Hand-over after the visit to a specialist maker of welding equipment, who sells to small fabricators through dealers.

He wants a three-station robotic MAG welding cell: a welding table, a six-axis arm for 6 kg, and its supplies. He plans 100 a year. The dealers' fitters install it, and move the table into place without a crane.

**Work**
- Exhaust stubs, 1.5 kg and 410 mm high. The flange is 140 x 100 x 8 mm, with two 12.2 mm holes 110 mm apart.
- People load by hand while the arm welds at another station. The part's seat is 750 to 1,000 mm above the floor.
- From any station to any other in 3 s.
- Fixtures fit every station alike.
- The wire stays within 0.5 mm of its taught path on the part.

**Arm and welding**
- The wrist reaches 1.2 m from the arm's upright axis. Tool face to ISO 9409-1-40-4-M6.
- 300 A, with 1.2 mm wire on 15 kg S300 spools. One person changes a spool, with its centre no higher than 1.4 m.
- A torch that hits something gives way and stops the arm. A spare goes on without new teaching.

**Site**
- Floor space 4.0 x 2.5 m for the standing equipment; 1,400 kg in all.
- Two 400 V, 32 A sockets. The 20 litre gas cylinder stands with the cell.
- Grinding dust and spatter: control electrics to IP54.
- Wiring under the stations can be reached with the fixtures in place.

**People**
- Start, hold and emergency stop at each station; stop circuit to category 3.
- The site supplies fence, gate switch and a light curtain for each station; the cell takes their signals.
- A loader is shielded from the arc at the other stations.

The maker has a fabrication and machine shop with a paint line. Foundries, forges, platers, moulders, gear cutters, electronics assemblers and the usual component dealers supply the rest.

## Design

**Where the arm stands**

Three fixtures, one arm and people loading by hand: the layout comes first. A turntable with three fixtures would fit the floor, but 300 A of return current would have to cross a turning joint, and about 90 kg of fixtures would swing past the loader at every index. I keep the fixtures still and turn the arm. The table is a U, 1,500 x 2,000 mm, with the arm in a bay 880 x 830 mm. The fixtures' middles lie 690 to 710 mm from the waist axis, and the open side serves cables and fitters.

The arm could stand on the table's top, 780 mm up. That would put the shoulder at 1,230 mm and a spool carried on the turret at 1,463 mm, over the limit. I sink the foot to 520 mm. The shoulder is then at 970 mm, between the stub's two seams at 888 and 1,110 mm, and the spool's centre is at 1,203 mm.

**What six kilograms ask of the joints**

The links are 560 mm to the elbow, a 130 mm offset, 640 mm to the bend axis and 200 mm to the tool face. I allow 20 kg for the upper arm, 28 for elbow and feeder, 9 for the forearm and 4 for the wrist. Stretched out level, the shoulder holds 42.9 kg m x 9.81 = 420 N m. Its 1,000 W motor gives 4.8 x 121 x 0.8 = 465 N m. Reaching 190 deg/s in 0.3 s adds 46 kg m² x 3.32 / 0.3 = 510 N m, so 930 of the 1,380 N m peak. That is over the reducer's rated 600 N m, so its starting peak must be confirmed with its maker. A load 180 mm beyond the tool face makes the hold 431 N m, 7% under the motor's on allowed masses: the links must be weighed.

The elbow needs about 145 N m and has 200. The waist is tighter. A stretched arm, with the gears' own inertia, makes about 69 kg m², and 69 x 2.97 / 0.3 = 683 N m against 690, and over the reducer's rated 490 N m. So the controller gives a stretched swing 0.45 s to reach speed: 69 x 2.97 / 0.45 = 455 N m, which the weighed links must bear out. Folded at the stations it needs far less.

The first three axes take cycloidal reducers, which suit these torques and the knocks of a welding shop. The wrist takes hollow strain wave units with crossed rollers. Bend has 26.5 N m, of which the wrist itself takes about 4, so 6 kg may sit 180 mm beyond the tool face. Twist has 5.4 N m, so it may hang 90 mm off the axis. Roll at 370 deg/s turns its motor at 5,974 of 6,000 rpm, with no speed to spare.

Shoulder and elbow end their travel with a pin against a urethane buffer. At the waist two soft pins meet through a sleeve; they can be drawn and renewed on the standing arm.

**Wire, current and cables**

With the feeder on the turret, the torch cable would cross shoulder and elbow. I put it on the elbow, and the torch cable is 1.17 m. The spool rides on an outrigger beside the arm's plane, because the upper arm leans back past it. A bell mouth of 140 mm radius and an equal bend in the conduit keep the wire straight.

The leads rise through a 38 mm lined bore in the waist. Power and encoder cables lie in a full loose turn in the foot, over a metre long, so 170 degrees of waist stays under the 180 degrees a metre they are made for. The welding lead has only about 0.83 m of upright run, and its twist has to be tested. The wrist's leads pass through the roll axis inside a standing tube, clear of the fast shaft. The elbow motor's lead hangs in a loop about 70 mm below its plug; cut 24 mm shorter, it would be some 8 mm short at one end of travel.

Return current must not cross paint or a bearing. Each fixture plate is zinc-plated and has its own lead to an insulated copper bar. The bar's net section is (30 - 9) x 5 = 105 mm², or 2.9 A/mm² at 300 A.

The torch hangs on a collision sensor with 8 degrees of give. One round dowel places the sensor and a diamond pin only clocks it, so scatter in the holes' spacing does not jam a spare. The play is 0.035 / 48 rad either way, which at 122 mm to the wire is 0.09 mm; the neck's own notch, only 10 mm off its axis, would add about 0.2 mm, so the fitter turns every neck against the same side of its pin before he clamps it.

**Frame, castings and covers**

The frame is welded S235 box tube, sawn and mitred; holes that must match the top are drilled after welding. The top is 12 mm plate, which gives the M12 fixture bolts one diameter of thread. In one piece it would weigh 214 kg; in three, the heaviest is 83 kg. Their edges are broken by 1 mm, for the loaders' hands. Laser-cut, folded 1.5 mm sheet closes the sides, with six doors to the wiring.

The pedestal stands on two 50 x 100 x 4 mm bearers, 330 mm apart, spanning 830 mm. The arm's moment of about 1,050 N m and its weight stress them to some 29 MPa.

At 100 a year I sand-cast the hollow links: iron for foot and turret, A356 for those beyond the shoulder. They get 1.2 to 2 degrees of draft and 3 mm on machined faces. The forearm tube and its collar are turned 6061, gears are hobbed 42CrMo4, and most of the arm's covers are moulded ABS. Motors, reducers, welding source and most of the controls are bought.

A separate stand carries cabinet, source and gas cylinder. The cabinet's covers squeeze a foam gasket from 3 to 2 mm, their screws sit outside it in closed nuts, and each lead is gripped and sealed.

**Who may reach in**

A cam on the turret passes three switches, which tell the safety relay when the arm is 60 degrees or more from a station. Only then is that station's curtain muted for loading. The outer stations lie 86 degrees from the middle one, so welding at one frees its neighbours. The arm's stopping angle must be measured against those 60 degrees.

**Building and servicing it**

The table is welded, painted and fitted with castors, doors, buttons, return bar and top. The arm is built on a bench from the turret outward, wired, greased and zeroed on its marks, then bolted to the pedestal. Feeder, spool and torch follow, then fixtures and screens. The stand is filled and joined last. A spool is changed with the arm leant forward. The encoders' battery is behind the foot's connector plate.

**Against the brief**

- Payload 6 kg: held by estimate, within the wrist limits above. A quick start with the arm stretched exceeds the rated torque of the shoulder's reducer. At the wrist's load limit so does the bend unit's, 26.5 + 0.9 x 6.5 / 0.3 = 46 N m against 29, and the twist unit's, about 7 N m against 5.4. Shoulder and elbow starting together may also tilt the roll unit beyond its 258 N m. All of this is to be confirmed by the makers, or those starts made slower.
- Wrist reach: met, 160 + 560 + 653 = 1,373 mm.
- Station change: 172 / 170 + 0.3 = 1.3 s of waist, and about 1 s to lift and lower: 2.3 s by this estimate, to be timed. A swing between the outer stations passes the middle one, so nobody may be loading there. If someone is, the 3 s are missed, and the buyer must say if that will do.
- Seat height: met, 880 mm. Spool height: met, 1,203 mm. That one person can change its 15.7 kg there is to be tried.
- Fixtures alike: met, by one pattern of bolts, 300 x 236 mm, and dowels; at about 30 kg each they need two people or a hoist.
- Wire within 0.5 mm: the part's pins use about 0.1 mm. A refitted fixture would use as much again with 12.2 mm dowel holes; with a hole and a slot of 12.04 mm it uses about 0.04 mm. Play in the tip's 1.4 mm bore moves the wire's end 0.17 mm. A spare torch makes it 0.1 + 0.04 + 0.17 + 0.09 = 0.40 mm, which leaves 0.10 mm for the arm and for the spare neck's own shape. Both are to be tested.
- Tool face: met in 40 mm bolt circle, 25 mm recess and 6 mm pin hole. The hole is the standard's 6 H7, which does not surely grip a pin, so the pin is glued in. The M3 heads have 0.25 mm a side in their 6 mm counterbores, more than the 0.2 mm that the screws have in their holes.
- 300 A: source and torch are rated 350 A, at a duty cycle their makers have still to state; heating of the leads is to be tested.
- Torch crash and spare: the give is there, and the sensor signals the controller. The arm's run-on has to be worked out against that give, and its speed cut to suit; a spare's true place is to be tested.
- Floor space: met, 3.21 x 2.09 m over handles and cylinder rack.
- Mass: estimated 1,250 kg of the 1,400 allowed; weigh the first.
- Rolling the table: eight 300 kg castors carry about 900 kg; the push is to be tested. The stand has no castors and weighs about 350 kg, so its posts hold it 100 mm off the floor. A pallet truck goes under it from the source's end, where the posts leave 600 mm between them.
- Sockets and gas cylinder: met. The source draws 18,000 / (1.73 x 400) = 26 A of 32, the cabinet has a 10 A breaker, and the rack holds the cylinder.
- IP54: the table is open below, and so is the foot, through the pedestal's cable holes. Bare contacts would miss it there, so each station's contact blocks sit in a sealed box that the panel closes on a gasket, and the encoders' battery has a sealed box of its own. The stations' boxes and the cabinet are to be tested. Touch panel, pendant, buttons, main switch, zone switches and the arm's plugs and connectors name no IP rating yet; their suppliers must give it.
- Access to wiring: met, through six doors of 407 x 531 mm below the top.
- Buttons, category 3 stops and guard signals: provided; the circuit is to be validated.
- Arc shielding: missed. The steel screens on the diagonals hide the next station's upper seam only from a loader right before his own fixture, with eyes below about 1.5 m. A small step aside lets him see past a screen's inner end. Across the bay the view is open, because the arm turns there. The cell needs higher screens, and a shutter on each station's bay side that is shut while he loads. Their sizes and the shutters' closing force have to be worked out, and whether a shutter fits between the turning spool, which reaches 460 mm from the waist axis, and the stub's pipe at 510 mm: that leaves 50 mm. Opening may use up the 0.7 s left in the station change.

The model that follows has neither the higher screens nor the shutters. Both hold up its release.

design.py (build123d, millimetres) builds the pieces and their assembly, and ends with product, the parts list, where each made piece names the folder of its shop programs. Its other words: bodies: what moves as one, the first standing still; joins: how the copies of a body hold; joints: a tree, each at 0 in the pose drawn; stops: copies that meet at the end of a range; couples: gears, screws, belts and cables; springs: their two ends; cables: drawn only; order: each copy with the way it comes from, and how far; show: about six seconds of the product at work; beside: lies by the product; yearly: how many are made in a year; spec: the ratings, loads, sizes and flows of such a product; drives: what moves each axis; tools: tool points with their payload; unit: two parts of one bought reducer or screw. Part 1 of 6:

FILE: design.py
"""Three-station MAG welding cell: a six-axis 6 kg arm in the bay of a U-shaped cabinet table, and a supply stand."""

import functools
import math
from collections import namedtuple

from build123d import *


# ---------------------------------------------------------------- standards
PITCH = {3: 0.5, 4: 0.7, 5: 0.8, 6: 1, 8: 1.25, 10: 1.5, 12: 1.75, 14: 2, 16: 2}  # ISO 261 coarse
TAP_DRILL = {3: 2.5, 4: 3.3, 5: 4.2, 6: 5, 8: 6.8, 10: 8.5, 12: 10.2, 14: 12, 16: 14}
CLEAR = {3: 3.4, 4: 4.5, 5: 5.5, 6: 6.6, 8: 9, 10: 11, 12: 13.5, 16: 17.5}  # ISO 273 medium
HEAD = {3: 5.5, 4: 7, 5: 8.5, 6: 10, 8: 13, 10: 16, 12: 18, 16: 24}  # ISO 4762
KEY = {3: 2.5, 4: 3, 5: 4, 6: 5, 8: 6, 10: 8, 12: 10, 16: 14}
RIVET_NUT = {4: (6, 10.5, 4.5), 5: (7, 12.5, 5.5), 6: (9, 14.5, 6.5), 8: (11, 17, 8)}  # hole, length, thread at its far end
LEAD = 0.5  # lead-in chamfer of seats and spigots
SLIP = 0.04  # play of a spigot in its H7 seat
GRIP_FIT, RING_SLIP, END_FLOAT = 0.01, 0.02, 1  # a support bearing has one tight ring (k5 or N7); the other slides (g6 or G7), clear of its shoulder
DRAFT = 2  # degrees, on castings
STOCK = 3  # machining stock on castings
GRIND = 0.2  # left in a gear's bore until it is hardened
DOWEL, DOWEL_SLIP = 12, 12.2
PRESSED = {4: 3.98, 5: 4.98, 12: 11.97, 16: 15.97, 20: 19.97, 25: 24.97}  # reamed holes that grip an m6 pin
SLIDING = {5: 5.03, 6: 6.03, 12: 12.04}  # and that slide over one
MARK, MARK_DEPTH = 2, 1.6  # two spots across each joint line up at its zero, within half a turn of the motor, whose encoder gives the rest

# ---------------------------------------------------------------- arm: links and pose
ARM_X, ARM_Z = -280, 520  # middle of the foot's underside
SHOULDER_X, SHOULDER_Z = 160, 450
UPPER_ARM, ELBOW_OFFSET, FOREARM, WRIST_LENGTH = 560, 130, 640, 200
WAIST_TURN, SHOULDER_LEAN, ELBOW_BEND, WRIST_BEND = 40, -13, -26, 52

# Reducers: z = 0 is the flange's seat, the body lies in a bore below it, the output looks up
Reducer = namedtuple("Reducer", "flange thick pcd count screw body depth out_z out_d out_pcd out_count out_screw pilot shaft ratio")
WAIST_GEAR = Reducer(222, 20, 204, 8, 8, 182, 28, 40, 160, 118, 6, 10, 5, 60, 32.5)
SHOULDER_GEAR = Reducer(190, 20, 174, 12, 8, 156, 28, 45, 130, 96, 6, 12, 4, 26, 121)
ELBOW_GEAR = Reducer(160, 18, 146, 12, 6, 130, 24, 42, 110, 80, 6, 10, 4, 22, 105)
ROLL_GEAR = Reducer(115, 9, 102, 12, 4, 90, 27.5, 21, 76, 57, 12, 4, 2, 35, 50)
BEND_GEAR = Reducer(84, 7, 74, 12, 3, 64, 28.5, 20, 54, 40, 12, 3, 2, 24, 80)
TWIST_GEAR = Reducer(74, 7, 64, 8, 3, 54, 26, 19, 45, 34, 8, 3, 2, 18, 50)
# Hollow input shafts: the end lies so far below the seat and has six threads
Input = namedtuple("Input", "end d pcd screw bore")
WAIST_INPUT, ROLL_INPUT = Input(37, 84, 68, 5, 48), Input(33.5, 42, 35.5, 3, 29)
BEND_INPUT, TWIST_INPUT = Input(35.5, 32, 25.5, 3, 19), Input(32.5, 27, 20.5, 3, 14)
INPUT_SCREWS, INPUT_PILOT, INPUT_TIP = 6, 2, 43
INPUT_BEARING = (32, -22, -15)  # the twist unit's own ball bearing locates its input shaft both ways: diameter, from and to
# Servo motors: z = 0 is the flange's face, the shaft points down
Motor = namedtuple("Motor", "square plate pcd count screw pilot pilot_h shaft shaft_l key end_screw stator brake encoder")
SERVO_750 = Motor(80, 8, 90, 4, 5, 70, 3, 19, 35, 6, 5, 72, 35, 22)
SERVO_1500 = Motor(130, 12, 145, 4, 8, 110, 6, 22, 55, 6, 6, 85, 35, 28)
SERVO_150 = Motor(40, 5, 46, 2, 4, 30, 2.5, 8, 25, 3, 3, 58, 30, 20)
SERVO_50 = SERVO_150._replace(stator=34)
Plug = namedtuple("Plug", "width length height lead")  # the motors' keyed angle plugs, whose hoods can be set in quarter turns
MAIN_PLUG, WRIST_PLUG = Plug(26, 36, 17, 10), Plug(16, 24, 11, 6)
KEYWAY = {3: 1.4, 6: 2.8}  # DIN 6885, depth in the hub
Seal = namedtuple("Seal", "bore d width")  # DIN 3760 seals and ISO 15 bearings
WAIST_SEAL, SHOULDER_SEAL, ELBOW_SEAL, ROLL_SEAL = Seal(45, 62, 8), Seal(40, 62, 7), Seal(35, 52, 7), Seal(48, 62, 8)
ROLL_BEARING, BEND_BEARING = Seal(45, 58, 7), Seal(40, 52, 7)
SEAL_SET = 4  # a motor's seal lies so far under its pilot
CORD, CORD_SEAT, CORD_ROOM = 2, 1.6, 2.7  # O-rings of the grease rooms, squeezed by a fifth
TUBE_CORD, HUB_CORD = 64, 40  # their bores on the cable tube and in the upper arm's hubs
WASHER = {6: (6.4, 12, 1.6), 10: (10.5, 20, 2), 12: (13, 24, 2.5)}  # ISO 7089
GREASE_PLUG, PLUG_SEAT = 8, 26  # each grease room has an inlet and an outlet

# Hard stops. At shoulder and elbow a pin of the upper arm meets a buffer end-on, on either end of a curved block
Stop = namedtuple("Stop", "span pin pin_l seat pin_r pin_at r width height screw grip screws_at")  # angles from upright
SHOULDER_STOP = Stop((-90, 155), 25, 80, 45, 112, -25, 112, 28, 39, 12, 22, (-21, 0, 21))
ELBOW_STOP = Stop((-180, 85), 16, 70, 36, 91, 127, 94, 24, 36, 8, 26, (-14, 0, 14))
BUFFER_D, BUFFER_H, BUFFER_STUD, BUFFER_STUD_L, STOP_SCREW_L, OVERRUN = 25, 20, 8, 10, 40, 1
# At the waist two soft pins meet, one in a urethane sleeve; a crash at full speed bends them. They stand outside the turret's rim
# and the foot's wall, so that each is drawn by its inner thread and renewed on the standing arm
WAIST_STOP_R, WAIST_PIN_D, WAIST_PIN_L, WAIST_PIN_SEAT, WAIST_BUFFER = 195, 20, 70, 38, (19.6, 32, 30)
PIN_THREAD, STOP_LUG_W, STOP_LUG_ROOM = (10, 18), 58, 126  # ISO 8733; the foot's lug is hollow so far up
# Each station has a switch on the foot, under a cam on the turret. The cam's gap is over it while the arm faces that station
ZONE_R, ZONE_CAM, ZONE_GAP, ZONE_LEAD, ZONE_SCREWS = 164, (150, 174, 8), 120, 135, (-111, -37, 37, 111)
ZONE_SWITCH_D, ZONE_SWITCH_L, ZONE_AIR, ZONE_TAB, ZONE_TAB_SCREWS = 12, 95, 2, (-38, 13, -17, 17, 4), [(-29, -9), (-29, 9)]

# Foot, with the table's top above it
FOOT_SIDE, FOOT_PLATE, FOOT_BOLTS, FOOT_TOP, FOOT_DECK = 400, 20, 340, 180, 158
FOOT_D, FOOT_TOP_D, FOOT_WALL = 320, 300, 8
BOX_FACE, BOX_W, BOX_H, BOX_Z = 205, 160, 155, 88  # connector box behind it
WINDOW, PLATE_SCREWS, CONNECTOR_PLATE = (114, 100), (126, 110), (142, 126, 3)
POWER_SHELL, SIGNAL_SHELL, CONNECTOR_L, CONNECTORS = 45, 28, 55, [(-25, -20), (35, -20)]
BATTERY_FLANGE, BATTERY_BOX, BATTERY_HOLES, BATTERY_Y, BATTERY_PLUG, STANDOFF, BOARD_T = (84, 30), (62, 30, 20), (74, 0), 28, (20, 10), 10, 1.6
TUBE_BORE, TUBE_FLANGE, TUBE_TOP = 41, (70, 4), 292  # cable tube through the waist
LINER_BORE, LINER_HEAD, LINER_L = 38, (44, 15), 60  # a liner with a flared mouth is pressed into each of its ends
WAIST_LEADS = {"power": (18, -8, 0), "encoder": (11, 2, 11.5), "welding": (14, 9, 0), "gas": (8, 2, -12)}  # diameter and place in that tube
FOOT_HOLD_PCD = 190  # on this circle, threads hold the casting on the mill

# Turret
TURRET_D, TURRET_RIM, TURRET_TOP, GEAR_ROOF, PINION_FLOOR = 340, 268, 286, 272, 241
TURRET_SEAT = FOOT_TOP - WAIST_GEAR.pilot + WAIST_GEAR.out_z
WAIST_MODULE, WAIST_WHEEL, WAIST_PINION, WAIST_FACE = 1.5, 112, 30, 14
WAIST_CENTRES = WAIST_MODULE * (WAIST_WHEEL + WAIST_PINION) / 2
TURRET_HOLDS = [(x, y) for x in (-50, 50) for y in (-131, 131)]  # threads that hold the casting on the mill
EAR_R, EAR_NEAR, EAR_FAR, EAR_FACE = 106, -62, 30, 130  # its near side is faced so far below the axis
WAIST_DRAIN_R = 128  # under the pinion
BRIDGE_Z, BRIDGE_T, BRIDGE_HOLE, BRIDGE_SCREWS = 320, 3, 42, [(-18, 64), (18, 64)]  # holds the cables over the waist
# The connector box stands on a shelf beside the hood, with a finger's room of 15 between its plugs: (thread, x, y) of each socket
JUNCTION, JUNCTION_AT, JUNCTION_SCREWS, JUNCTION_STUB, MOTOR_SHELL, WRIST_SHELL = (240, 110, 60), (-85, 150), (200, 70), 16, 23, 17
JUNCTION_SOCKETS = {"power": (POWER_SHELL, 15, 20), "encoder": (SIGNAL_SHELL, 50, -32), "waist": (MOTOR_SHELL, 100, -28), "shoulder": (MOTOR_SHELL, 100, 28), "elbow": (MOTOR_SHELL, -100, -28),
                    "roll": (WRIST_SHELL, -85, 28), "bend": (WRIST_SHELL, -58, -28), "twist": (WRIST_SHELL, -42, 28), "feeder": (WRIST_SHELL, -18, -28)}
JUNCTION_RINGS = {POWER_SHELL: 8, SIGNAL_SHELL: 8, MOTOR_SHELL: 4, WRIST_SHELL: 5}  # a plug's ring is so much wider than its thread
SHELF_Y, SHELF_Z, SHELF_T, SHELF_LEG, SHELF_BOLTS = 83, 253, 4, (-228, -160), (40, 0)
HOOD_X, HOOD_Y, HOOD, HOOD_TOP, HOOD_WALL = -132, -8, (168, 156), 425, 5
HOOD_FLANGE, HOOD_SCREWS = (190, 178, 6), (170, 158)
HOOD_NOTCH = (16, 18)  # open below, so that the hood drops over the plugged motor's lead

# Upper arm: rows of z along it, x from and to
ARM_IN, ARM_OUT, ARM_FLOOR, ARM_THICK, ARM_WALL = -103, -178, -121, 66, 7
ARM_MID = (ARM_IN + ARM_OUT) / 2
ARM_ROWS = [(0, -88, 80), (80, -118, 46), (160, -141, 12), (240, -150, -2), (320, -149, 4), (400, -138, 24), (480, -117, 52), (560, -88, 80)]
HUB_D, HUB_MOUTH, HUB_COVER_PCD, HUB_COVER_SCREWS, HUB_COVER_D = 212, 166, 180, 4, 198
HUB_WEB = ARM_IN - SHOULDER_GEAR.pilot - ARM_FLOOR
HARNESS_HOLE, HARNESS_IN, HARNESS_OUT = 50, (-72, 190), (-45, 432)
ARM_LEADS = {"elbow": (MAIN_PLUG.lead, -12), "roll": (WRIST_PLUG.lead, -5), "bend": (WRIST_PLUG.lead, 0), "twist": (WRIST_PLUG.lead, 5), "feeder": (7, 11)}  # diameter, and lane on the ports' diagonal
ARM_HOLD_PCD, ARM_HOLD_SINK = 146, (14, 6)  # sunk screws through the hubs' floors hold the casting on the mill
CLIP_AT, CLIP_D, CLIP_LEGS, CLIP_EYE = (-22, 174), 22, 1.8, (0, -18, 13.3)  # holds welding lead and gas hose

# Elbow housing and roll drive, x along the forearm
ELBOW_R, ELBOW_NEAR, ELBOW_FAR, ROLL_REAR, ROLL_SEAT = 88, -65, 10, -60, 95
BARREL_R, FEEDER_Z = 62, 206
ROLL_MODULE, ROLL_WHEEL, ROLL_PINION, ROLL_FACE = 1, 62, 32, 6
ROLL_CENTRES = ROLL_MODULE * (ROLL_WHEEL + ROLL_PINION) / 2
ROLL_PLATE, ROLL_PLATE_Z, ROLL_PLATE_SCREWS = (104, 110, 10), 15, (84, 60)
ROLL_COVER_SCREWS, ROLL_BORE, HUB_FLANGE = (84, 0), 41.5, 4
ROLL_SPIGOT, PINION_ROOM, GEAR_ROOM = (66, 4), 38, 17  # the spur pair's grease room, between roll plate and seal
ROLL_SHANK, TRACK_L, TRACK_LEAD, TRACK_RELIEF = 45, 12, 6, (47.4, 1.5)  # the seal's raised track is hardened and plunge-ground; a 14 degree cone leads the lip on
GUARD_D, GUARD_WALL, GUARD_SEAT = 25, 1.5, 32  # a standing tube keeps the wrist's leads off the fast shaft

# Forearm and wrist
COLLAR_END, COLLAR_D, COLLAR_WEB = 152, 124, 8
TUBE_REAR, TUBE_FRONT, TUBE_INSIDE, TUBE_LIP, TUBE_SCREWS = (112, 100, 78), (96, 85, 74), 62, 10, 6  # flange, bolt circle, tube
TUBE_SPIGOT, DRIVER_WAY = (70, 3), 6.5  # a driver reaches the front screws through the rear flange
FORK_REAR, FORK_END, FORK_NEAR, FORK_EAR, FORK_FAR, FORK_R, FORK_REAR_R = 385, 558, -80, -58, 48, 46, 52
FORK_POCKET = (408, 544, 60)
CHEEK_T, CHEEK_SCREWS = 10, [(x, z) for x in (412, 540) for z in (-38, 38)]
CHEEK_DOWELS, CHEEK_SLOT = [(476, -38), (476, 38)], (428, 535, -16, 16)
Cup = namedtuple("Cup", "u0 u1 v0 v1 radius height edge")
COVER_WALL, BELT_CUP, CABLE_CUP, ROLL_CUP = 2.5, Cup(FORK_REAR + 3, FOREARM + 40, -40, 40, 26, 34, 4), Cup(421, FOREARM + 37, -33, 33, 24, 24, 5), Cup(-34, 34, -30, 97, 18, 112, 12)
BELT_COVER_SCREWS, CABLE_COVER_SCREWS = [(402, 0), (580, 0)], [(575, -19), (575, 19)]
BELT_PITCH, BELT_TEETH, PULLEY_TEETH, BELT_W, PULLEY_W = 3, 140, 40, 9, 12.7  # HTD 3M
BELT_CENTRES = BELT_PITCH * (BELT_TEETH - PULLEY_TEETH) / 2
SLIDE_PLATE, SLIDE_SCREWS, SLIDE_TRAVEL, MOTOR_WINDOW = (104, 56, 4), (80, 24), 8, (68, 46)  # the screws lie between the belt's runs
WRIST_R, WRIST_HALF, NOSE_START, NOSE_END, NOSE_D, NOSE_PCD, NOSE_SPIGOT = 46, 40, 110, 170, 96, 84, 72
PIVOT_BORE, PIVOT_D, PIVOT_FLANGE, PIVOT_PCD = 30, 43, 60, 52
FLANGE_D, FLANGE_PCD, FLANGE_BORE = 50, 40, 25  # ISO 9409-1-40-4-M6

# Torch: z along its barrel, from the rear face of the bracket's upper leg
TORCH_X, TORCH_Z, TORCH_TILT, BRACKET_T, BRACKET_W, BRACKET_WEB = 328, 99, 15, 8, 60, 42
SENSOR_L, SENSOR_D, SENSOR_PCD, SENSOR_DOWELS = 140, 72, 56, (0, 48)
DIAMOND_HEAD, DIAMOND_SHANK, DIAMOND_LAND, DIAMOND_FLANK = (4.99, 10), (4, 7), 0.8, 35  # a round dowel places the sensor, and a shorter diamond pin only clocks it
SOCKET_D, SOCKET_L, SOCKET_SCREWS = 32, 62, (32, 52)  # the torch body's live socket for the neck
STEM_D, CRASH_GAP = 26, 10  # its insulated stem stands free in the bracket, so that the neck gives 8 degrees or 10 mm in a crash
SLEEVE_D, SLEEVE_END, JACKET_T = 42, 75, 2
INDEX_PIN, INDEX_Z = 5, 24  # a pin in the socket clocks the neck by a notch
NECK_D, NECK_WALL, NECK_START, NECK_RUN, NECK_R, NECK_ANGLE, NECK_END = 20, 4, 20, 155, 90, 30, 135
DIFFUSER_L, NOZZLE_L, NOZZLE_D, TIP_L, STICK_OUT = 45, 72, 28, 28, 12
DIFFUSER_D, GAS_WAY = 14, 8  # the gas flows round the wire's liner
BUSH_INSIDE, BUSH_OUTSIDE, BUSH_LIP, BUSH_END, FINE = 18, 24, 4, 22, 1.5  # the nozzle's insulating bush, with fine threads

# Wire supply
FEEDER_X, FEEDER_NEAR, FEEDER_STEP, FEEDER_LOW, FEEDER_HIGH = (-72, 95), -100, -68, 150, 296
FEEDER_SCREWS, FEEDER_PAD, WIRE_Y, WIRE_Z, OUTLET_L = [(-35, 22), (65, 22)], 4, -82, 224, 40
FEEDER_HOLE, FEEDER_BUSH = 9, (16, 2, 7)  # bushes insulate the feeder's screws: flange, its height, shank
TORCH_CABLE_D, TORCH_BOW = 26, (600, -390, 305)
SPOOL_X, SPOOL_Z, SPOOL_D, SPOOL_W, SPOOL_BORE, COIL_D = -156, 683, 300, 103, 50.5, 294  # ISO 544 S300, with its least bore
UPRIGHT_Y, UPRIGHT_W, UPRIGHT_T, UPRIGHT_FOOT, UPRIGHT_TOP, UPRIGHT_LEG, UPRIGHT_SHELF = -360, 126, 8, 506, 870, 100, 120
UPRIGHT_HOLES, UPRIGHT_SLOT, UPRIGHT_SLOT_AT, PLATE_BEND = [(38, 105), (38, -118)], (46, 18), (-28, 95), 10
SPINDLE_COLLAR, SPINDLE_THREAD, GUIDE_H, GUIDE_Y = 8, (16, 26), 80, -292
GUIDE_SPIGOT, GUIDE_FLANGE, GUIDE_SCREWS, CONDUIT_D, CONDUIT_Z = (70, 10), (96, 5), (84, 0), 12, 52
# A hard bell mouth in the guide takes the wire off the coil's tangent, at a radius that leaves it straight
INLET_R, INLET_ANGLES, INLET_THROAT, INLET_D, INLET_RIM, PAY_OFF = 140, (14, 35), 15, 36, 62, 42
FELT_T, BRAKE_DISC, BRAKE_PIN, SPRING_WIRE, SPRING_D, SPRING_FREE, SPRING_L = 3, (80, 3), 18, 2, 20, 30, 24  # the spool's brake, whose spring presses with 33 N
# An outrigger holds the spool beside the plane in which the arm leans back, and slants up to stay clear of the table's edge
LUG_Y, LUG_Z, LUG_BOLTS, OUTRIGGER_Y, OUTRIGGER_SLOPE = -136, 259, (70, 0), -300, 65
OUTRIGGER_FLANGE, OUTRIGGER_CAP, UPRIGHT_SCREWS = (100, 56, 12), (116, 76, 12), (90, 44)

# ---------------------------------------------------------------- table: half its length and width, the x of the bay's inner end, and half the bay's width
TABLE_X, TABLE_Y, TABLE_TOP, TOP_T, BAY_X, BAY_Y = 750, 1000, 780, 12, 130, 415
Tube = namedtuple("Tube", "w h wall r")
SILL, RAIL, COLUMN, STAND_TUBE, SCREEN_POST = Tube(50, 100, 4, 6), Tube(50, 50, 4, 6), Tube(250, 250, 10, 20), Tube(40, 40, 3, 5), Tube(40, 40, 3, 5)
SILL_Z = 80  # above the floor
POST_Z, RAIL_Z = SILL_Z + SILL.h, TABLE_TOP - TOP_T - RAIL.h
POST_L, PANEL_Z = RAIL_Z - POST_Z, (RAIL_Z + POST_Z) / 2
EDGE_X, EDGE_Y, INNER_X, INNER_Y = TABLE_X - RAIL.w / 2, TABLE_Y - RAIL.w / 2, BAY_X + RAIL.w / 2, BAY_Y + RAIL.w / 2  # the tubes' middles
SHEET, PANEL_DEPTH, PANEL_INSET, PANEL_PLAY = 1.5, 22, 7, 0.8  # the play is in height: the posts are tacked against the panels
DOOR_W, DOOR_GAP, DOOR_PLAY, DOOR_SWING, BUSH_HOLE = 407, 3, 1.2, 111.3, 9.2  # a door stands on its lower bush, with the play above it
PIVOT_X = BAY_Y - 6 - PANEL_DEPTH / 2  # the doors turn on pivots inside them
HANDLE_X, HANDLE_L, HANDLE_H, HANDLE_D, HANDLE_R = 45, 125, 45, 14, 21
CATCH, CATCH_SCREWS = (90, 16, 12), (70, 0)
BUTTON_PLATE, BUTTON_Z, BUTTON_IN, BUTTON_PITCH, BUTTON_HOLE = (62, 152, 2), 618, 70, 48, 22.3  # IEC 60947-5-1
BUTTON_BOX, BUTTON_BOX_RIM, BUTTON_BOX_SCREWS = (70, 150, 85), (104, 160, 14), (86, 100)  # the panel is its lid; the screws stand outside its gasket
CABLE_HOLE, CABLE_HOLE_Z = 60, 270
CASTOR_PAD = (50, 50, 12)
CASTORS = [(EDGE_X, -690, 150), (EDGE_X, EDGE_Y, 210), (-EDGE_X, -870, 30), (-EDGE_X, 870, -30), (-EDGE_X, INNER_Y, 0), (-EDGE_X, -INNER_Y, 0), (INNER_X, INNER_Y, 0), (INNER_X, -INNER_Y, 0)]
PEDESTAL_BASE, PEDESTAL_TOP, BEARER_PITCH = (400, 400, 12), (420, 420, 29.5), 330
RETURN_BAR, RETURN_SCREWS, INSULATORS, INSULATOR_H = (260, 30, 5), [(x, 0) for x in (-105, -35, 35, 105)], (140, 0), 30
TOP_SCREWS_X, TOP_SCREWS_Y = (-560, -190, 190, 560), (-300, 300)

# Screens, x outward through the post
SCREEN_X, SCREEN_Y, SCREEN_L, SCREEN_H, SCREEN_LOW, SCREEN_LEVEL, SCREEN_T = 635, 900, 690, 800, 450, 300, 3
SCREEN_FOOT, SCREEN_FOOT_SCREWS = (-45, 45, -45, 19, 8), [(x, y) for x in (-34, 34) for y in (-33, 6)]
SCREEN_SCREWS, SCREEN_ANCHORS = (80, 300, 520, 740), [(x, 40) for x in (-580, -340, -100)]

# Fixtures, y toward the arm
STATION_AT = [(-230, -690, 0), (430, 0, 90), (-230, 690, 180)]
FIXTURE, FIXTURE_BOLTS, FIXTURE_DOWELS = (350, 280, 20), (300, 236), (300, 0)
WORK_Y, WORK_D, WORK_PINS, NEST, NEST_SCREWS = 60, 80, (110, 0), (150, 130, 80), (0, 96)
WORK_FLANGE, RISER, RISER_GAP, RISER_SCREWS = (140, 100, 8), (60, 40, 160), 55, (30, 0)  # the gap is from the flange's edge to a riser's middle
CLAMP_SLOPE, CLAMP_L, CLAMP_TIP, CLAMP_SEAT = 35, 125, 46, 82  # the screws press down on that edge, with plain tips that take the spatter
RETURN_Y, RETURN_WINDOW = -35, (-20, 20, -55, 110)  # the return lead reaches the fixture's bare underside through the top

# ---------------------------------------------------------------- stand, from its front left corner
STAND_X, STAND_Y, STAND_SIDE, STAND_H, LOW_END, LOW_H = -2115, -320, 680, 1378, 1130, 773
STAND_FEET = 100  # the posts reach so far below the rails, for a pallet truck
RACK_W, RACK_H, RACK_MID, FLOOR_T, ROOF_T = 300, 860, 434, 8, 2
GAS_X, GAS_Y, GAS_D, GAS_SHOULDER, GAS_NECK, GAS_OUTLET = -185, 131, 152, 1140, 1240, 1285
# Two straps draw the cylinder into a vee on each upper rail; sizes along a wing count from where the cylinder touches it
CRADLE_T, CRADLE_W, CRADLE_VEE, CRADLE_TIP, CRADLE_SLOT, STRAP_W, STRAP_T = 5, 40, 45, 55, (34, 42), 25, 1.5
CABINET, CABINET_AT, CABINET_T, CABINET_LIP, CABINET_SEAM = (553, 550, 1181), (341, 320), 2, 34, 500
MOUNT_T, MAINS_D = 4, 14
Gland = namedtuple("Gland", "d thread flats height lead")  # EN 62444, pitch 1.5
MAINS_GLAND, PANEL_GLAND, PANEL_HOLE = Gland(25, 9, 30, 26, MAINS_D), Gland(16, 8, 22, 23, 7), 20
# The cabinet is shut against dust, as IP54 asks. Each cover lies with a foam gasket on a closed frame: the ends' lips, the shell's flanges and a bar
# behind the seam. Its screws stand outside the gasket in closed nuts, whose heads stop it when the foam is squeezed by a third
COVER_INSET, COVER_SCREW_INSET, COVER_SCREW_SPANS, GASKET_INSET, GASKET, GASKET_GAP, SEAM_BAR, COVER_NUT_L = 3, 11, 3, 19, (10, 3), 2, (76, 20), 17
OUTLET_Z, OUTLET_SLOT, OUTLET_GRID = 440, (110, 8), (125, 20, 2, 8)  # the air leaves through a filter behind these slots
# A split frame on the back grips and seals each lead in an insert of its own; a protector covers them on the floor between stand and table
ENTRY, ENTRY_AT, ENTRY_WINDOW, ENTRY_SCREWS, ENTRY_PITCH, ENTRY_WAYS = (64, 294, 17), (-170, 200), (44, 252), (40, 276), (20, 12), 20
PROTECTOR, PROTECTOR_AT, CHANNEL, CHANNEL_PITCH, CHANNELS = (550, 450, 34), (-1040, 290), (38, 24), 45, 5
ENTRY_LEADS = {"power": WAIST_LEADS["power"][0], "pendant": 8, "encoder": WAIST_LEADS["encoder"][0], "station 1": 6, "station 2": 6, "station 3": 6, "source": 6, "stop 1": 6, "stop 2": 6,
               "stop 3": 6, "zone 1": 5, "zone 2": 5, "zone 3": 5, "source stop": 6, "earth": 4, "source bus": 6}  # diameters, from the bottom up; four blank ways are left for the site's guards
FLOOR_LANES = {"gas": 101, "welding": 83, "return": 55, "power": 36, "encoder": 12, "station 1": 1, "station 2": -7, "station 3": -15, "stop 1": -35, "stop 2": -45, "stop 3": -55,
               "zone 1": -77, "zone 2": -86, "zone 3": -95, "earth": -104}  # from the protector's middle
VENTS_AT, VENT_PITCH, VENT_SLOT, VENT_LEAN, FAN, FAN_SCREWS = (-118, 486), 85, (130, 34), 20, (290, 210, 50), (270, 190)
SWITCH_AT, GRIP_AT, GRIP, GRIP_SCREWS = (127, 305), (120, 143), (150, 36), (168, 0)
EYES_AT, PULL_AT, PULL = [(-230, -225), (230, 225)], (-190, 1005), (30, 60)
PANEL_BOX, PANEL_AT, PANEL_ARMS, TOUCH, TOUCH_X, TOUCH_SCREWS = (370, 270, 80), (380, 1015), (918, 1130), (200, 140), 22, (230, 170)
MOUNT, MOUNT_Z, INTERFACE_BOARD, INTERFACE_HOLES, INTERFACE_AT = (480, 540, 30), 875, (140, 84), (130, 74), (30, -205)
INTERFACE_PLUGS = {"station 1": (-50, -34), "station 2": (-33, -34), "station 3": (-16, -34), "source": (40, -34), "controller": (-5, 34), "supply": (-48, 34), "safety": (50, 34), "feeder": (63, 3), "fan": (-62, 4)}
Unit = namedtuple("Unit", "w h deep places")  # what the cabinet holds
LARGE_AMP, SMALL_AMP = Unit(65, 170, 170, [(x, 155) for x in (-190, -115, -40)]), Unit(40, 170, 130, [(x, 155) for x in (25, 75, 125)])
CPU_UNIT, SUPPLY_UNIT, BREAKER = Unit(60, 170, 150, [(190, 155)]), Unit(60, 125, 115, [(170, -50)]), Unit(54, 90, 75, [(-140, -50), (-200, -50)])
CONTACTOR, SAFETY_RELAY, TERMINALS = Unit(45, 80, 90, [(-70, -50), (-10, -50)]), Unit(112, 100, 115, [(76, -50)]), Unit(170, 60, 50, [(-140, -205)])
EARTH_BAR = Unit(100, 40, 45, [(170, -175)])
TRANSFORMER_H, TRANSFORMER_SCREWS, PENDANT_AT, HOLSTER_SCREWS = 280, (220, 320), (120, 800), (120, 0)
SOURCE, SOURCE_AT, SOURCE_SCREWS = (560, 320, 650), (340, 862), (584, 240)


# ================================================================ features that many pieces share
WAYS = {"+X": (1, 0, 0), "-X": (-1, 0, 0), "+Y": (0, 1, 0), "-Y": (0, -1, 0), "+Z": (0, 0, 1), "-Z": (0, 0, -1)}
UP = (Align.CENTER, Align.CENTER, Align.MIN)
HERE, FLIP, CUT = Location(), Rot(180, 0, 0), Mode.SUBTRACT


def seat(x, y, z, way="+Z"):
    """A place on a face: its z looks out of the face, and on an upright face its y looks up."""
    across = {"+X": "+Y", "-X": "-Y", "+Y": "-X"}.get(way, "+X")
    return Plane((x, y, z), WAYS[across], WAYS[way]).location


def lift(z):
    return Pos(0, 0, z)


def turn(angle):
    return Rot(0, 0, angle)


def polar(r, angle):
    """A point at an angle from upright, as (along, up)."""
    return r * math.sin(math.radians(angle)), r * math.cos(math.radians(angle))


def ring(place, pcd, count, start=None):
    """A bolt circle, which straddles the place's x axis."""
    start = 180 / max(count, 4) if start is None else start
    return [place * turn(start + 360 * k / count) * Pos(pcd / 2, 0) for k in range(count)]


def grid(place, pitch):
    """The corners of a rectangle; two places if one side is 0."""
    return [place * Pos(x, y) for x in sorted({-pitch[0] / 2, pitch[0] / 2}) for y in sorted({-pitch[1] / 2, pitch[1] / 2})]


def spots(place, points):
    return [place * Pos(*point) for point in points]


def many(places):
    return places if isinstance(places, list) else [places]


def outline(points, place=HERE):
    """A sketch through corners (u, v), or (u, v, radius) where they are rounded."""
    with BuildSketch(place) as sketch:
        area = sum(a[0] * b[1] - a[1] * b[0] for a, b in zip(points, points[1:] + points[:1]))
        Polygon(*[p[:2] for p in points[:: 1 if area > 0 else -1]], align=None)
        for u, v, radius in (p for p in points if len(p) > 2 and p[2]):
            fillet(sketch.vertices().sort_by_distance((u, v, 0))[0], radius)
    return sketch.sketch


def oblong(u0, u1, v0, v1, radius=0, place=HERE):
    return outline([(u0, v0, radius), (u1, v0, radius), (u1, v1, radius), (u0, v1, radius)], place)


def slab(u0, u1, v0, v1, z0, z1, radius=0, place=HERE, mode=Mode.ADD, taper=0):
    extrude(oblong(u0, u1, v0, v1, radius, place * lift(z0)), z1 - z0, taper=taper, mode=mode)


def plate(size, z0, z1, radius=0, place=HERE, mode=Mode.ADD, taper=0):
    slab(-size[0] / 2, size[0] / 2, -size[1] / 2, size[1] / 2, z0, z1, radius, place, mode, taper)


def rod(d, z0, z1, places=HERE, mode=Mode.ADD):
    with Locations(*[place * lift(z0) for place in many(places)]):
        Cylinder(d / 2, z1 - z0, align=UP, mode=mode)


def hexagon(flats, z0, z1, place=HERE, mode=Mode.ADD):
    extrude(outline([polar(flats / math.sqrt(3), 60 * k + 30) for k in range(6)], place * lift(z0)), z1 - z0, mode=mode)


def chamfered(profile):
    """(radius, z) corners of a turned section, which is given as (diameter, z) or (diameter, z, chamfer)."""
    corners, points = [Vector(p[0] / 2, p[1]) for p in profile], []
    for k, p in enumerate(profile):
        beside = (corners[k - 1], corners[(k + 1) % len(corners)]) if len(p) > 2 else ()
        points += [corners[k] + (other - corners[k]).normalized() * p[2] for other in beside] or [corners[k]]
    return [(p.X, p.Y) for p in points]


def spun(points, places=HERE, mode=Mode.ADD):
    """Revolves (radius, z) or (radius, z, fillet) corners about each place's z."""
    for place in many(places):
        revolve(outline(points, place * Plane.XZ.location), Axis.Z.located(place), mode=mode)


def turned(profile, places=HERE, mode=Mode.ADD):
    spun(chamfered(profile), places, mode)


def drill(places, d, depth):
    rod(d, -depth, 0, places, CUT)


def tap(places, d, depth):
    """Blind threads, drilled three pitches deeper."""
    drill(places, d, depth)
    drill(places, TAP_DRILL[d], depth + 3 * PITCH[d])


def bore(places, d, depth):
    """An H7 seat with its lead-in."""
    turned([(0, 0), (d + 2 * LEAD, 0), (d, -LEAD), (d, -depth), (0, -depth)], places, CUT)


def countersink(places, d, depth):
    turned([(0, 0), (2.24 * d, 0), (CLEAR[d], CLEAR[d] / 2 - 1.12 * d), (CLEAR[d], -depth), (0, -depth)], places, CUT)


def nut_hole(places, d, wall):
    """For a countersunk rivet nut."""
    hole = RIVET_NUT[d][0]
    turned([(0, 0), (hole + 2, 0), (hole, -1), (hole, -wall), (0, -wall)], places, CUT)


def face_off(place, size=(900, 900)):
    """Takes a casting's stock off a face."""
    plate(size, 0, 4 * STOCK, place=place, mode=CUT)


def grease_port(place, depth):
    """A spot face and a thread for the plug, and the way into the room."""
    rod(PLUG_SEAT, 0, 2 * STOCK, place, CUT)
    drill(place, GREASE_PLUG, 12)
    drill(place, TAP_DRILL[GREASE_PLUG], depth)


def zero_mark(places):
    turned([(0, 1), (MARK, 1), (MARK, 0.3 * MARK - MARK_DEPTH), (0, -MARK_DEPTH)], places, CUT)


def stop_screws(place, stop):
    return spots(place, [polar(stop.r, a) for a in stop.screws_at])


def stop_ends(stop):
    """The seats of a stop block's two buffers."""
    half = 180 - (stop.span[1] - stop.span[0]) / 2 - math.degrees(math.asin(stop.pin / 2 / stop.pin_r)) - OVERRUN
    return [turn(-way * half) * seat(-way * BUFFER_H, stop.r, stop.height - BUFFER_D / 2, look) for way, look in ((1, "+X"), (-1, "-X"))]


def keyway(motor, z0, z1):
    slab(0, motor.shaft / 2 + KEYWAY[motor.key], -motor.key / 2, motor.key / 2, z0, z1, mode=CUT)


def reducer_seat(place, gear, depth, sealed=False):
    """Bore and threads for a reducer's case, with a recess for an O-ring if grease stands behind it."""
    if sealed:
        drill(place, gear.body + 2 * CORD_ROOM, CORD_SEAT)
    bore(place * lift(-CORD_SEAT * sealed), gear.body, depth - CORD_SEAT * sealed)
    tap(ring(place, gear.pcd, gear.count), gear.screw, 2 * gear.screw + 3)


def motor_seat(place, motor, seal, depth):
    """Pilot, seal bore and threads for a motor whose input gear runs in grease."""
    bore(place, motor.pilot, motor.pilot_h + 1)
    bore(place * lift(-motor.pilot_h - 1), seal.d, SEAL_SET + seal.width - 1)
    drill(place, seal.bore + 6, depth)
    tap(ring(place, motor.pcd, motor.count), motor.screw, 2 * motor.screw + 3)


def drafted(points, parting, y0, y1, edge=0, mode=Mode.ADD):
    """An outline in (x, z), drawn with draft from the parting to y0 and y1, with rounded rims."""
    with BuildPart(mode=Mode.PRIVATE) as lump:
        extrude(outline(points, seat(0, parting, 0, "-Y")), parting - y0, taper=DRAFT)
        extrude(outline([(-x, *rest) for x, *rest in points], seat(0, parting, 0, "+Y")), y1 - parting, taper=DRAFT)
        for rim, depth in zip((0, -1), (parting - y0, y1 - parting)):
            if edge and depth > edge:
                fillet(lump.faces().sort_by(Axis.Y)[rim].edges(), edge)
    add(lump.part, mode=mode)


def blend(casting, radius, where=lambda at: True):
    """Rounds a casting's inside corners."""
    solid, corners = casting.solids()[0], []
    faces = [(face, face.edges()) for face in solid.faces()]
    for edge in solid.edges():
        normals = [face.normal_at(edge @ 0.5) for face, edges in faces if any(map(edge.is_same, edges))]
        if len(normals) == 2 and edge.length > 1 and where(edge @ 0.5) and normals[0].get_angle(normals[1]) > 12:
            step = (normals[0] - normals[1]).normalized() * 0.2
            corners += [edge] * (solid.is_inside(edge @ 0.5 + step) and solid.is_inside(edge @ 0.5 - step))
    fillet(corners, radius)


def section(place, u0, u1, v0, v1, full):
    """A link's section, parted at its middle v with draft to both sides. full: 2 is an ellipse, 6 nearly square."""
    u, v, half, high, lean = (u0 + u1) / 2, (v0 + v1) / 2, (u1 - u0) / 2, (v1 - v0) / 2, math.tan(math.radians(DRAFT))
    unit = [polar(1, 90 - 15 * k) for k in range(13)]
    unit = [(a / size, b / size) for a, b in unit for size in [(abs(a) ** full + abs(b) ** full) ** (1 / full)]]
    with BuildSketch(place) as sketch:
        with BuildLine():
            for side in (1, -1):
                points = [(u + side * a * (half - lean * high * b), v + side * b * high) for a, b in unit]
                step = math.dist(*points[:2])
                add(Edge.make_spline(points, [Vector(-side * lean, way * side) * step for way in (1, -1)], parameters=list(range(13)), scale=False))
        make_face()
    return sketch.sketch


def teeth(module, count, z0, z1, backlash=0.08):
    """A spur wheel with 20 degree involute teeth, one of them on +x."""
    pitch_r, alpha = module * count / 2, math.radians(20)
    base, root, tip = pitch_r * math.cos(alpha), pitch_r - 1.25 * module, pitch_r + module
    involute = lambda r: math.tan(math.acos(base / max(r, base))) - math.acos(base / max(r, base))
    half = lambda r: math.degrees((math.pi * module / 2 - backlash) / (2 * pitch_r) + involute(pitch_r) - involute(r))
    with BuildSketch(lift(z0)) as sketch:
        with BuildLine():
            edges = []
            for k in range(count):
                at = lambda r, side, k=k: polar(r, 90 - 360 * k / count - side * half(r))
                edges += [Edge.make_three_point_arc(*[at(r, side) for r in (root, pitch_r, tip)]) for side in (-1, 1)]
                edges += [Edge.make_line(at(tip, -1), at(tip, 1)), Edge.make_line(at(root, 1), at(root, -1, k + 1))]
            add(edges)
        make_face()
    extrude(sketch.sketch, z1 - z0, dir=(0, 0, 1))


def folded(points, t, width, place, inside=0):
    """Sheet bent at an inside radius, t if none is given: the points run along one face, with the metal on their left."""
    path, r = [Vector(*p) for p in points], inside or t
    runs = [(b - a).normalized() for a, b in zip(path, path[1:])]
    near, far = [], []
    for p, a, b in zip(path, runs[:1] + runs, runs + runs[-1:]):
        q = p + Vector(-a.Y - b.Y, a.X + b.X) * (t / (1 + a.dot(b)))
        radii = (0, 0) if a is b else (r + t, r) if a.cross(b).Z > 0 else (r, r + t)
        near.append((p.X, p.Y, radii[0]))
        far.append((q.X, q.Y, radii[1]))
    extrude(outline(near + far[::-1], place), width / 2, both=True)


def tray(w, h, depth, t):
    """A panel with its face on z = 0 and four flanges behind it."""
    for across, along, way in ((w, h, "-Y"), (h, w, "+X")):
        folded([(across / 2, -depth), (across / 2, 0), (-across / 2, 0), (-across / 2, -depth)], t, along - 4 * t, seat(0, 0, 0, way))


def cup_form(size, wall):
    with BuildPart(mode=Mode.PRIVATE) as lump:
        slab(size.u0 + wall, size.u1 - wall, size.v0 + wall, size.v1 - wall, 0, size.height - wall, size.radius - wall, taper=1)
        fillet(lump.faces().sort_by(Axis.Z)[-1].edges(), size.edge - wall)
    return lump.part


def cup(size):
    """A moulded cover, open toward z = 0."""
    add(cup_form(size, 0))
    add(cup_form(size, COVER_WALL), mode=CUT)


# ================================================================ the arm's frames, and the seats on its links
FOOT = Pos(ARM_X, 0, ARM_Z)
TURRET = FOOT * turn(WAIST_TURN)
UPPER = TURRET * Pos(SHOULDER_X, 0, SHOULDER_Z) * Rot(0, SHOULDER_LEAN, 0)
ELBOW = UPPER * lift(UPPER_ARM) * Rot(0, ELBOW_BEND, 0)
FORE = ELBOW * lift(ELBOW_OFFSET)
WRIST = FORE * Pos(FOREARM, 0, 0) * Rot(0, WRIST_BEND, 0)

BOX_SEAT = seat(-BOX_FACE, 0, BOX_Z, "-X")
FOOT_DOWELS, FOOT_HOLDS = [(-100, -180), (100, 180)], ring(lift(FOOT_TOP), FOOT_HOLD_PCD, 6)
WAIST_SEAT = seat(0, 0, TURRET_SEAT, "-Z")
WAIST_MOTOR = seat(-WAIST_CENTRES, 0, TURRET_TOP) * turn(90)
WAIST_PIN, FOOT_PIN = WAIST_SEAT * Pos(-WAIST_STOP_R, 0), seat(WAIST_STOP_R, 0, FOOT_TOP)
ZONE_SEATS = [turn(math.degrees(math.atan2(y, x - ARM_X)) + ZONE_LEAD) * Pos(ZONE_R, 0, FOOT_TOP) for x, y, _ in STATION_AT]
CAM_SEAT, CAM_SCREWS = WAIST_SEAT * turn(180 - ZONE_LEAD), [turn(a) * Pos(ZONE_R, 0) for a in ZONE_SCREWS]
HOOD_SEAT, LUG_SEAT = seat(HOOD_X, HOOD_Y, TURRET_TOP), seat(SPOOL_X, LUG_Y, LUG_Z, "-Y")
SHOULDER_SEAT = seat(SHOULDER_X, EAR_NEAR, SHOULDER_Z, "-Y")
SHOULDER_MOTOR = seat(SHOULDER_X, EAR_FAR, SHOULDER_Z, "+Y")
STOP_MIDDLE = {stop: 180 + stop.pin_at + way * sum(stop.span) / 2 for stop, way in ((SHOULDER_STOP, 1), (ELBOW_STOP, -1))}
SHOULDER_BLOCK = SHOULDER_SEAT * turn(-STOP_MIDDLE[SHOULDER_STOP])
JUNCTION_SEAT, SHELF_SEAT = seat(*JUNCTION_AT, TURRET_TOP), seat(sum(SHELF_LEG) / 2, SHELF_Y, SHELF_Z, "+Y")
SHELF_FACE, JUNCTION_EARTH = (-38, 55, -40, 55), seat(100, -JUNCTION[1] / 2 - 6, 14, "-Y")
WAIST_FILL, WAIST_DRAIN, SHOULDER_VENT = seat(-26, -40, TURRET_TOP), WAIST_SEAT * Pos(-WAIST_DRAIN_R, 0), seat(SHOULDER_X, -20, SHOULDER_Z + EAR_R - STOCK)
FOOT_EARTH, TURRET_EARTH = BOX_SEAT * Pos(0, -74), seat(28, -60, TURRET_TOP) * turn(90)
ARM_HUBS = [(seat(0, ARM_OUT, 0, "-Y"), SHOULDER_GEAR), (seat(0, ARM_OUT, UPPER_ARM, "-Y"), ELBOW_GEAR)]
ARM_PINS = {stop: seat(x, ARM_IN, z + at, "+Y") for stop, at in ((SHOULDER_STOP, 0), (ELBOW_STOP, UPPER_ARM)) for x, z in [polar(stop.pin_r, stop.pin_at)]}
ARM_HOLDS = [at for z in (0, UPPER_ARM) for at in ring(seat(0, ARM_IN, z, "+Y"), ARM_HOLD_PCD, 3, -90)]
ARM_PORTS = [seat(x, ARM_IN, z, "+Y") for x, z in (HARNESS_IN, HARNESS_OUT)]
CLIP_SEAT = seat(CLIP_AT[0], ARM_IN, CLIP_AT[1], "+Y")
ELBOW_SEAT, ELBOW_MOTOR = seat(0, ELBOW_NEAR, 0, "-Y"), seat(0, ELBOW_FAR, 0, "+Y")
ELBOW_BLOCK, ELBOW_VENT = ELBOW_SEAT * turn(-STOP_MIDDLE[ELBOW_STOP]), seat(STOCK - ELBOW_R, -29, 0, "-X")
ROLL_PORTS = [seat(ROLL_REAR + 11, way * (BARREL_R - 2), ELBOW_OFFSET, look) for way, look in ((-1, "-Y"), (1, "+Y"))]
ROLL_FRONT, ROLL_BACK = seat(ROLL_SEAT, 0, ELBOW_OFFSET, "+X"), seat(ROLL_REAR, 0, ELBOW_OFFSET, "-X")
ROLL_MOTOR = Pos(0, ROLL_CENTRES, ROLL_PLATE[2]) * turn(-90)  # on the roll plate
FORK_BACK = seat(FORK_REAR, 0, 0, "-X")
BEND_SEAT = seat(FOREARM, FORK_EAR, 0, "+Y")
BELT_SIDE, CHEEK_SIDE = seat(0, FORK_NEAR, 0, "-Y"), seat(0, FORK_FAR, 0, "+Y") * turn(180)
SLIDE_SEAT = BELT_SIDE * Pos(FOREARM - BELT_CENTRES, 0)
NOSE_SEAT, FLANGE_FACE = seat(NOSE_START, 0, 0, "+X"), seat(WRIST_LENGTH, 0, 0, "+X")
ELBOW_EARTH, CHEEK_EARTH = Pos(47, -7) * turn(90), Pos(550, 18) * turn(180)  # on the elbow motor's face, and under the cable cover
NOSE_MOTOR, NOSE_EARTH = lift(-3) * FLIP * turn(-90), Pos(-7, 26)
TORCH_SEAT = Pos(TORCH_X, 0, TORCH_Z) * Rot(0, 90 + TORCH_TILT, 0)
SENSOR_DOWEL, SENSOR_DIAMOND = grid(HERE, SENSOR_DOWELS)
NECK_TIP = Pos(NECK_R, 0, NECK_START + NECK_RUN) * Rot(0, NECK_ANGLE, 0) * Pos(-NECK_R, 0, NECK_END)
REAR_DOWEL, FRONT_DOWEL = Pos(0, TUBE_REAR[1] / 2), Pos(-TUBE_FRONT[1] / 2, 0)  # clock the forearm tube
FORK_DOWEL = seat(FORK_REAR, 0, 0, "+X") * FRONT_DOWEL * FLIP
MARKS = {"foot": seat(0, FOOT_TOP_D / 2 - 8, FOOT_TOP), "turret": seat(0, TURRET_D / 2, TURRET_SEAT + 6, "+Y"),
         "upper arm": [seat(0, ARM_IN - 8, 1 - HUB_D / 2, "-Z"), seat(0, ARM_IN - 8, UPPER_ARM + HUB_D / 2 - 1)],
         **{stop: turn(STOP_MIDDLE[stop] - at) * seat(0, stop.r + stop.width / 2, stop.height - 4, "+Y") for stop, at in ((SHOULDER_STOP, 180), (ELBOW_STOP, 0))},
         "elbow": seat(ROLL_SEAT - 5, BARREL_R, ELBOW_OFFSET, "+Y"), "collar": seat(COLLAR_D / 2, 0, 7 - ROLL_GEAR.out_z, "+X"),
         "cheek": seat(FOREARM, 0.7 - FORK_R, CHEEK_T / 2, "-Y"), "wrist": seat(0, WRIST_HALF - 8, WRIST_R - 1),
         "nose": seat(0, NOSE_PCD / 2, NOSE_END - NOSE_START), "flange": seat(0, FLANGE_D / 2, -6, "+Y")}


# ================================================================ arm: castings, each as poured and as machined
@functools.cache
def foot_pattern():
    top = FOOT_TOP + STOCK
    with BuildPart() as foot:
        plate((FOOT_SIDE, FOOT_SIDE), -STOCK, FOOT_PLATE + 2, 30, taper=DRAFT)
        spun([(0, 0), (FOOT_D / 2 + 14, 0), (FOOT_D / 2 + 12, FOOT_PLATE + 1), (FOOT_D / 2, FOOT_PLATE + 6, 8), (FOOT_TOP_D / 2, top, 6), (0, top)])
        slab(-BOX_FACE - 5.5, -100, -BOX_W / 2, BOX_W / 2, -STOCK, BOX_H, 12, taper=1.2)
        slab(100, WAIST_STOP_R + STOP_LUG_W / 2, -STOP_LUG_W / 2, STOP_LUG_W / 2, -STOCK, top - 1, 18, taper=1.2)  # lug for the stop pin
        blend(foot, 6, lambda at: at.X < 0 or abs(at.Y) > STOP_LUG_W)
    return foot.part

def foot_room():
    inner = FOOT_D / 2 - FOOT_WALL
    with BuildPart() as room:
        spun([(0, -STOCK), (inner + 1, -STOCK), (inner - 9, FOOT_DECK - 2, 12), (0, FOOT_DECK - 2)])
        slab(-BOX_FACE + 16, -100, -BOX_W / 2 + 10, BOX_W / 2 - 10, -STOCK, BOX_H - 12, 12, taper=DRAFT)
        slab(100, PEDESTAL_TOP[0] / 2 - 2, 10 - STOP_LUG_W / 2, STOP_LUG_W / 2 - 10, -STOCK, STOP_LUG_ROOM, 10, taper=1.2)
    return room.part


def make_foot():
    with BuildPart() as foot:
        add(foot_pattern())
        add(foot_room(), mode=CUT)
        for face in (FLIP, lift(FOOT_TOP), BOX_SEAT):
            face_off(face)
        rod(WAIST_GEAR.out_pcd + 24, 0, FOOT_DECK, mode=CUT)
        carrier = lift(FOOT_TOP - WAIST_GEAR.pilot)
        bore(lift(FOOT_TOP), WAIST_GEAR.out_d, WAIST_GEAR.pilot)
        bore(carrier, *TUBE_FLANGE)
        drill(carrier, WAIST_SEAL.bore, 30)
        drill(ring(carrier, WAIST_GEAR.out_pcd, WAIST_GEAR.out_count), CLEAR[WAIST_GEAR.out_screw], 30)
        drill(FOOT_PIN, PRESSED[WAIST_PIN_D], WAIST_PIN_SEAT)
        tap([at for tab in ZONE_SEATS for at in spots(tab, ZONE_TAB_SCREWS)], 5, 10)
        zero_mark(MARKS["foot"])
        drill(FOOT_HOLDS, 8, 30)
        bolts = grid(lift(FOOT_PLATE), (FOOT_BOLTS, FOOT_BOLTS))
        rod(32, 0, STOCK, bolts, CUT)
        drill(bolts, CLEAR[16], FOOT_PLATE)
        drill(spots(FLIP, [(x, -y) for x, y in FOOT_DOWELS]), DOWEL_SLIP, FOOT_PLATE + STOCK)
        plate(WINDOW, -30, 0, 12, BOX_SEAT, CUT)
        tap(grid(BOX_SEAT, PLATE_SCREWS), 5, 11)
        tap(FOOT_EARTH, 4, 8)
    return foot.part


def turret_room():
    """The gear room over the waist reducer, and the hollow round it, which rises into the ear."""
    low = TURRET_SEAT - 12
    with BuildPart() as room:
        spun([(122, low), (158, low), (156, TURRET_RIM - 10, 8), (124, TURRET_RIM - 10, 8)])
        slab(-200, 0, -52, 52, low, TURRET_TOP, mode=CUT)
        extrude(outline([(126, 240), (146, 240), (158, 270, 10), (206, 326, 6), (72, 326, 10), (72, 290, 10), (126, 290, 10)], seat(0, EAR_FAR - 16, 0, "-Y")), EAR_FAR - EAR_NEAR - 32)
        spun([(0, low), (WAIST_GEAR.body / 2 - STOCK, low), (WAIST_GEAR.body / 2 - STOCK - 2, GEAR_ROOF - STOCK, 4), (0, GEAR_ROOF - STOCK)])
    return room.part


@functools.cache
def turret_pattern():
    low, x, z = TURRET_SEAT - STOCK, SHOULDER_X, SHOULDER_Z
    ear = [(x - EAR_R, 245, 8), (150, 235, 20), (x + EAR_R, 360, 60), (x + EAR_R, z + EAR_R, EAR_R - 2), (x - EAR_R, z + EAR_R, EAR_R - 2)]
    with BuildPart() as turret:
        spun([(0, low), (TURRET_D / 2, low), (TURRET_D / 2, TURRET_RIM, 10), (0, TURRET_TOP - 4)], turn(90))
        drafted([(-232, 232, 12), (38, 232, 12), (38, TURRET_TOP + 6, 6), (-232, TURRET_TOP + 6, 6)], 0, -100, 86)
        drafted([(SPOOL_X + u * 57, LUG_Z + v * 25, 10) for u, v in ((-1, -1), (1, -1), (1, 1), (-1, 1))], 0, LUG_Y - STOCK, 10)  # lug for the outrigger
        drafted([(-WAIST_STOP_R - 23, low + 1, 2), (-150, low + 1), (-150, 240), (-WAIST_STOP_R - 23, 240)], 0, -28, 28)  # boss for the stop pin
        drafted(ear, 0, EAR_NEAR - STOCK, EAR_FAR + STOCK, 8)
        r, floor = SHOULDER_GEAR.body / 2 - STOCK, -SHOULDER_GEAR.depth
        spun([(0, 5), (r, 5), (r - 1.5, floor + 1, 3), (r - 12, floor + 1, 3), (r - 14, EAR_NEAR + 2, 10), (0, EAR_NEAR + 2)], SHOULDER_SEAT, CUT)
        blend(turret, 8, lambda at: at.X > 50)
    return turret.part


def make_turret():
    with BuildPart() as turret:
        add(turret_pattern())
        add(turret_room(), mode=CUT)
        face_off(WAIST_SEAT)
        slab(-260, 42, -130, 130, TURRET_TOP, TURRET_TOP + 10, mode=CUT)
        for face, below in ((SHOULDER_SEAT, EAR_FACE), (SHOULDER_MOTOR, EAR_R + 3)):
            face_off(face, (2 * EAR_R + 60, 2 * below))
        reducer_seat(WAIST_SEAT, WAIST_GEAR, GEAR_ROOF - TURRET_SEAT, sealed=True)
        bore(lift(TURRET_TOP), WAIST_SEAL.d, WAIST_SEAL.width)
        drill(lift(TURRET_TOP), WAIST_SEAL.bore + 6, 20)
        bore(WAIST_MOTOR, SERVO_750.pilot, TURRET_TOP - PINION_FLOOR)
        tap(ring(WAIST_MOTOR, SERVO_750.pcd, SERVO_750.count), SERVO_750.screw, 9)
        tap(grid(HOOD_SEAT, HOOD_SCREWS), 6, 10)
        drill(WAIST_FILL, GREASE_PLUG, TURRET_TOP - GEAR_ROOF)
        drill(WAIST_DRAIN, GREASE_PLUG, PINION_FLOOR - TURRET_SEAT)
        grease_port(SHOULDER_VENT, 45)
        drill(WAIST_PIN, PRESSED[WAIST_PIN_D], WAIST_PIN_SEAT)
        tap([CAM_SEAT * at for at in CAM_SCREWS], 5, 11)
        tap(TURRET_EARTH, 4, 8)
        slab(*SHELF_FACE, 0, 2 * STOCK, place=SHELF_SEAT, mode=CUT)
        tap(grid(SHELF_SEAT, SHELF_BOLTS), 8, 15)
        tap(spots(lift(TURRET_TOP), BRIDGE_SCREWS), 5, 8.5)
        slab(-70, 60, -60, 35, 0, 2 * STOCK, place=LUG_SEAT, mode=CUT)
        tap(grid(LUG_SEAT, LUG_BOLTS), 12, 21)
        drill(spots(lift(TURRET_TOP), TURRET_HOLDS), 8, TURRET_TOP - TURRET_RIM + 14)
        reducer_seat(SHOULDER_SEAT, SHOULDER_GEAR, SHOULDER_GEAR.depth + 2, sealed=True)
        motor_seat(SHOULDER_MOTOR, SERVO_1500, SHOULDER_SEAL, EAR_FAR + 5)
        tap(stop_screws(SHOULDER_BLOCK, SHOULDER_STOP), SHOULDER_STOP.screw, STOP_SCREW_L - SHOULDER_STOP.grip + 3)
        zero_mark(MARKS["turret"])
    return turret.part


@functools.cache
def hood_pattern():
    height = HOOD_TOP - TURRET_TOP
    with BuildPart() as hood:
        plate(HOOD, -STOCK, height, 34, taper=DRAFT)
        fillet(hood.faces().sort_by(Axis.Z)[-1].edges(), 10)
        plate(HOOD_FLANGE, -STOCK, HOOD_FLANGE[2] + 1.5, 10, taper=DRAFT)
        blend(hood, 4)
    return hood.part


def hood_room():
    with BuildPart() as room:
        plate([side - 2 * HOOD_WALL for side in HOOD], -STOCK, HOOD_TOP - TURRET_TOP - 7, 34 - HOOD_WALL, taper=DRAFT)
        fillet(room.faces().sort_by(Axis.Z)[-1].edges(), 6)
    return room.part


HOOD_PORT = seat(HOOD[0] / 2 - 5, SERVO_750.square / 2 + MAIN_PLUG.height - MAIN_PLUG.lead / 2 - 1 - HOOD_Y, HOOD_NOTCH[1] / 2, "+X")


def make_waist_hood():
    """Covers the waist motor."""
    with BuildPart() as hood:
        add(hood_pattern())
        add(hood_room(), mode=CUT)
        face_off(FLIP)
        screws = grid(lift(HOOD_FLANGE[2]), HOOD_SCREWS)
        rod(22, 0, STOCK, screws, CUT)
        drill(screws, CLEAR[6], HOOD_FLANGE[2])
        plate(HOOD_NOTCH, -20, 20, place=HOOD_PORT, mode=CUT)
    return hood.part


def arm_loft(wall):
    half = ARM_THICK / 2 - wall
    return [section(lift(z), x0 + wall, x1 - wall, ARM_MID - half, ARM_MID + half, 4) for z, x0, x1 in ARM_ROWS]


@functools.cache
def upper_arm_pattern():
    depth, r = ARM_IN - ARM_OUT, HUB_D / 2
    with BuildPart() as arm:
        loft(arm_loft(0))
        spun([(0, STOCK), (r - 1.5, STOCK, 9), (r, -depth / 2, 100), (r - 1.5, -depth - STOCK, 4), (0, -depth - STOCK)], [ARM_HUBS[0][0] * turn(-90), ARM_HUBS[1][0] * turn(90)])
        blend(arm, 8)
        for boss, r in ((ARM_PINS[SHOULDER_STOP], SHOULDER_STOP.pin / 2 + 11), (CLIP_SEAT, 10)):
            spun([(0, STOCK), (r, STOCK, 2), (r + 1, -11), (0, -11)], boss)
    return arm.part


@functools.cache
def upper_arm_room():
    floor, r = ARM_OUT - ARM_FLOOR + 2, HUB_D / 2 - 10
    with BuildPart() as room:
        loft(arm_loft(ARM_WALL))
        rod(2 * r - 12, -80, 0, [hub * turn(way) for (hub, _), way in zip(ARM_HUBS, (-90, 90))], CUT)
        mouth = HUB_MOUTH / 2 - STOCK
        spun([(0, STOCK + 1), (mouth, STOCK + 1), (mouth, -15), (r, -15, 6), (r, floor, 6), (0, floor)], [ARM_HUBS[0][0] * turn(-90), ARM_HUBS[1][0] * turn(90)])
        for stop, pin in ARM_PINS.items():
            spun([(0, 0), (stop.pin / 2 + 10, 0), (stop.pin / 2 + 8, -stop.seat - 9, 4), (0, -stop.seat - 9)], pin, CUT)
    return room.part
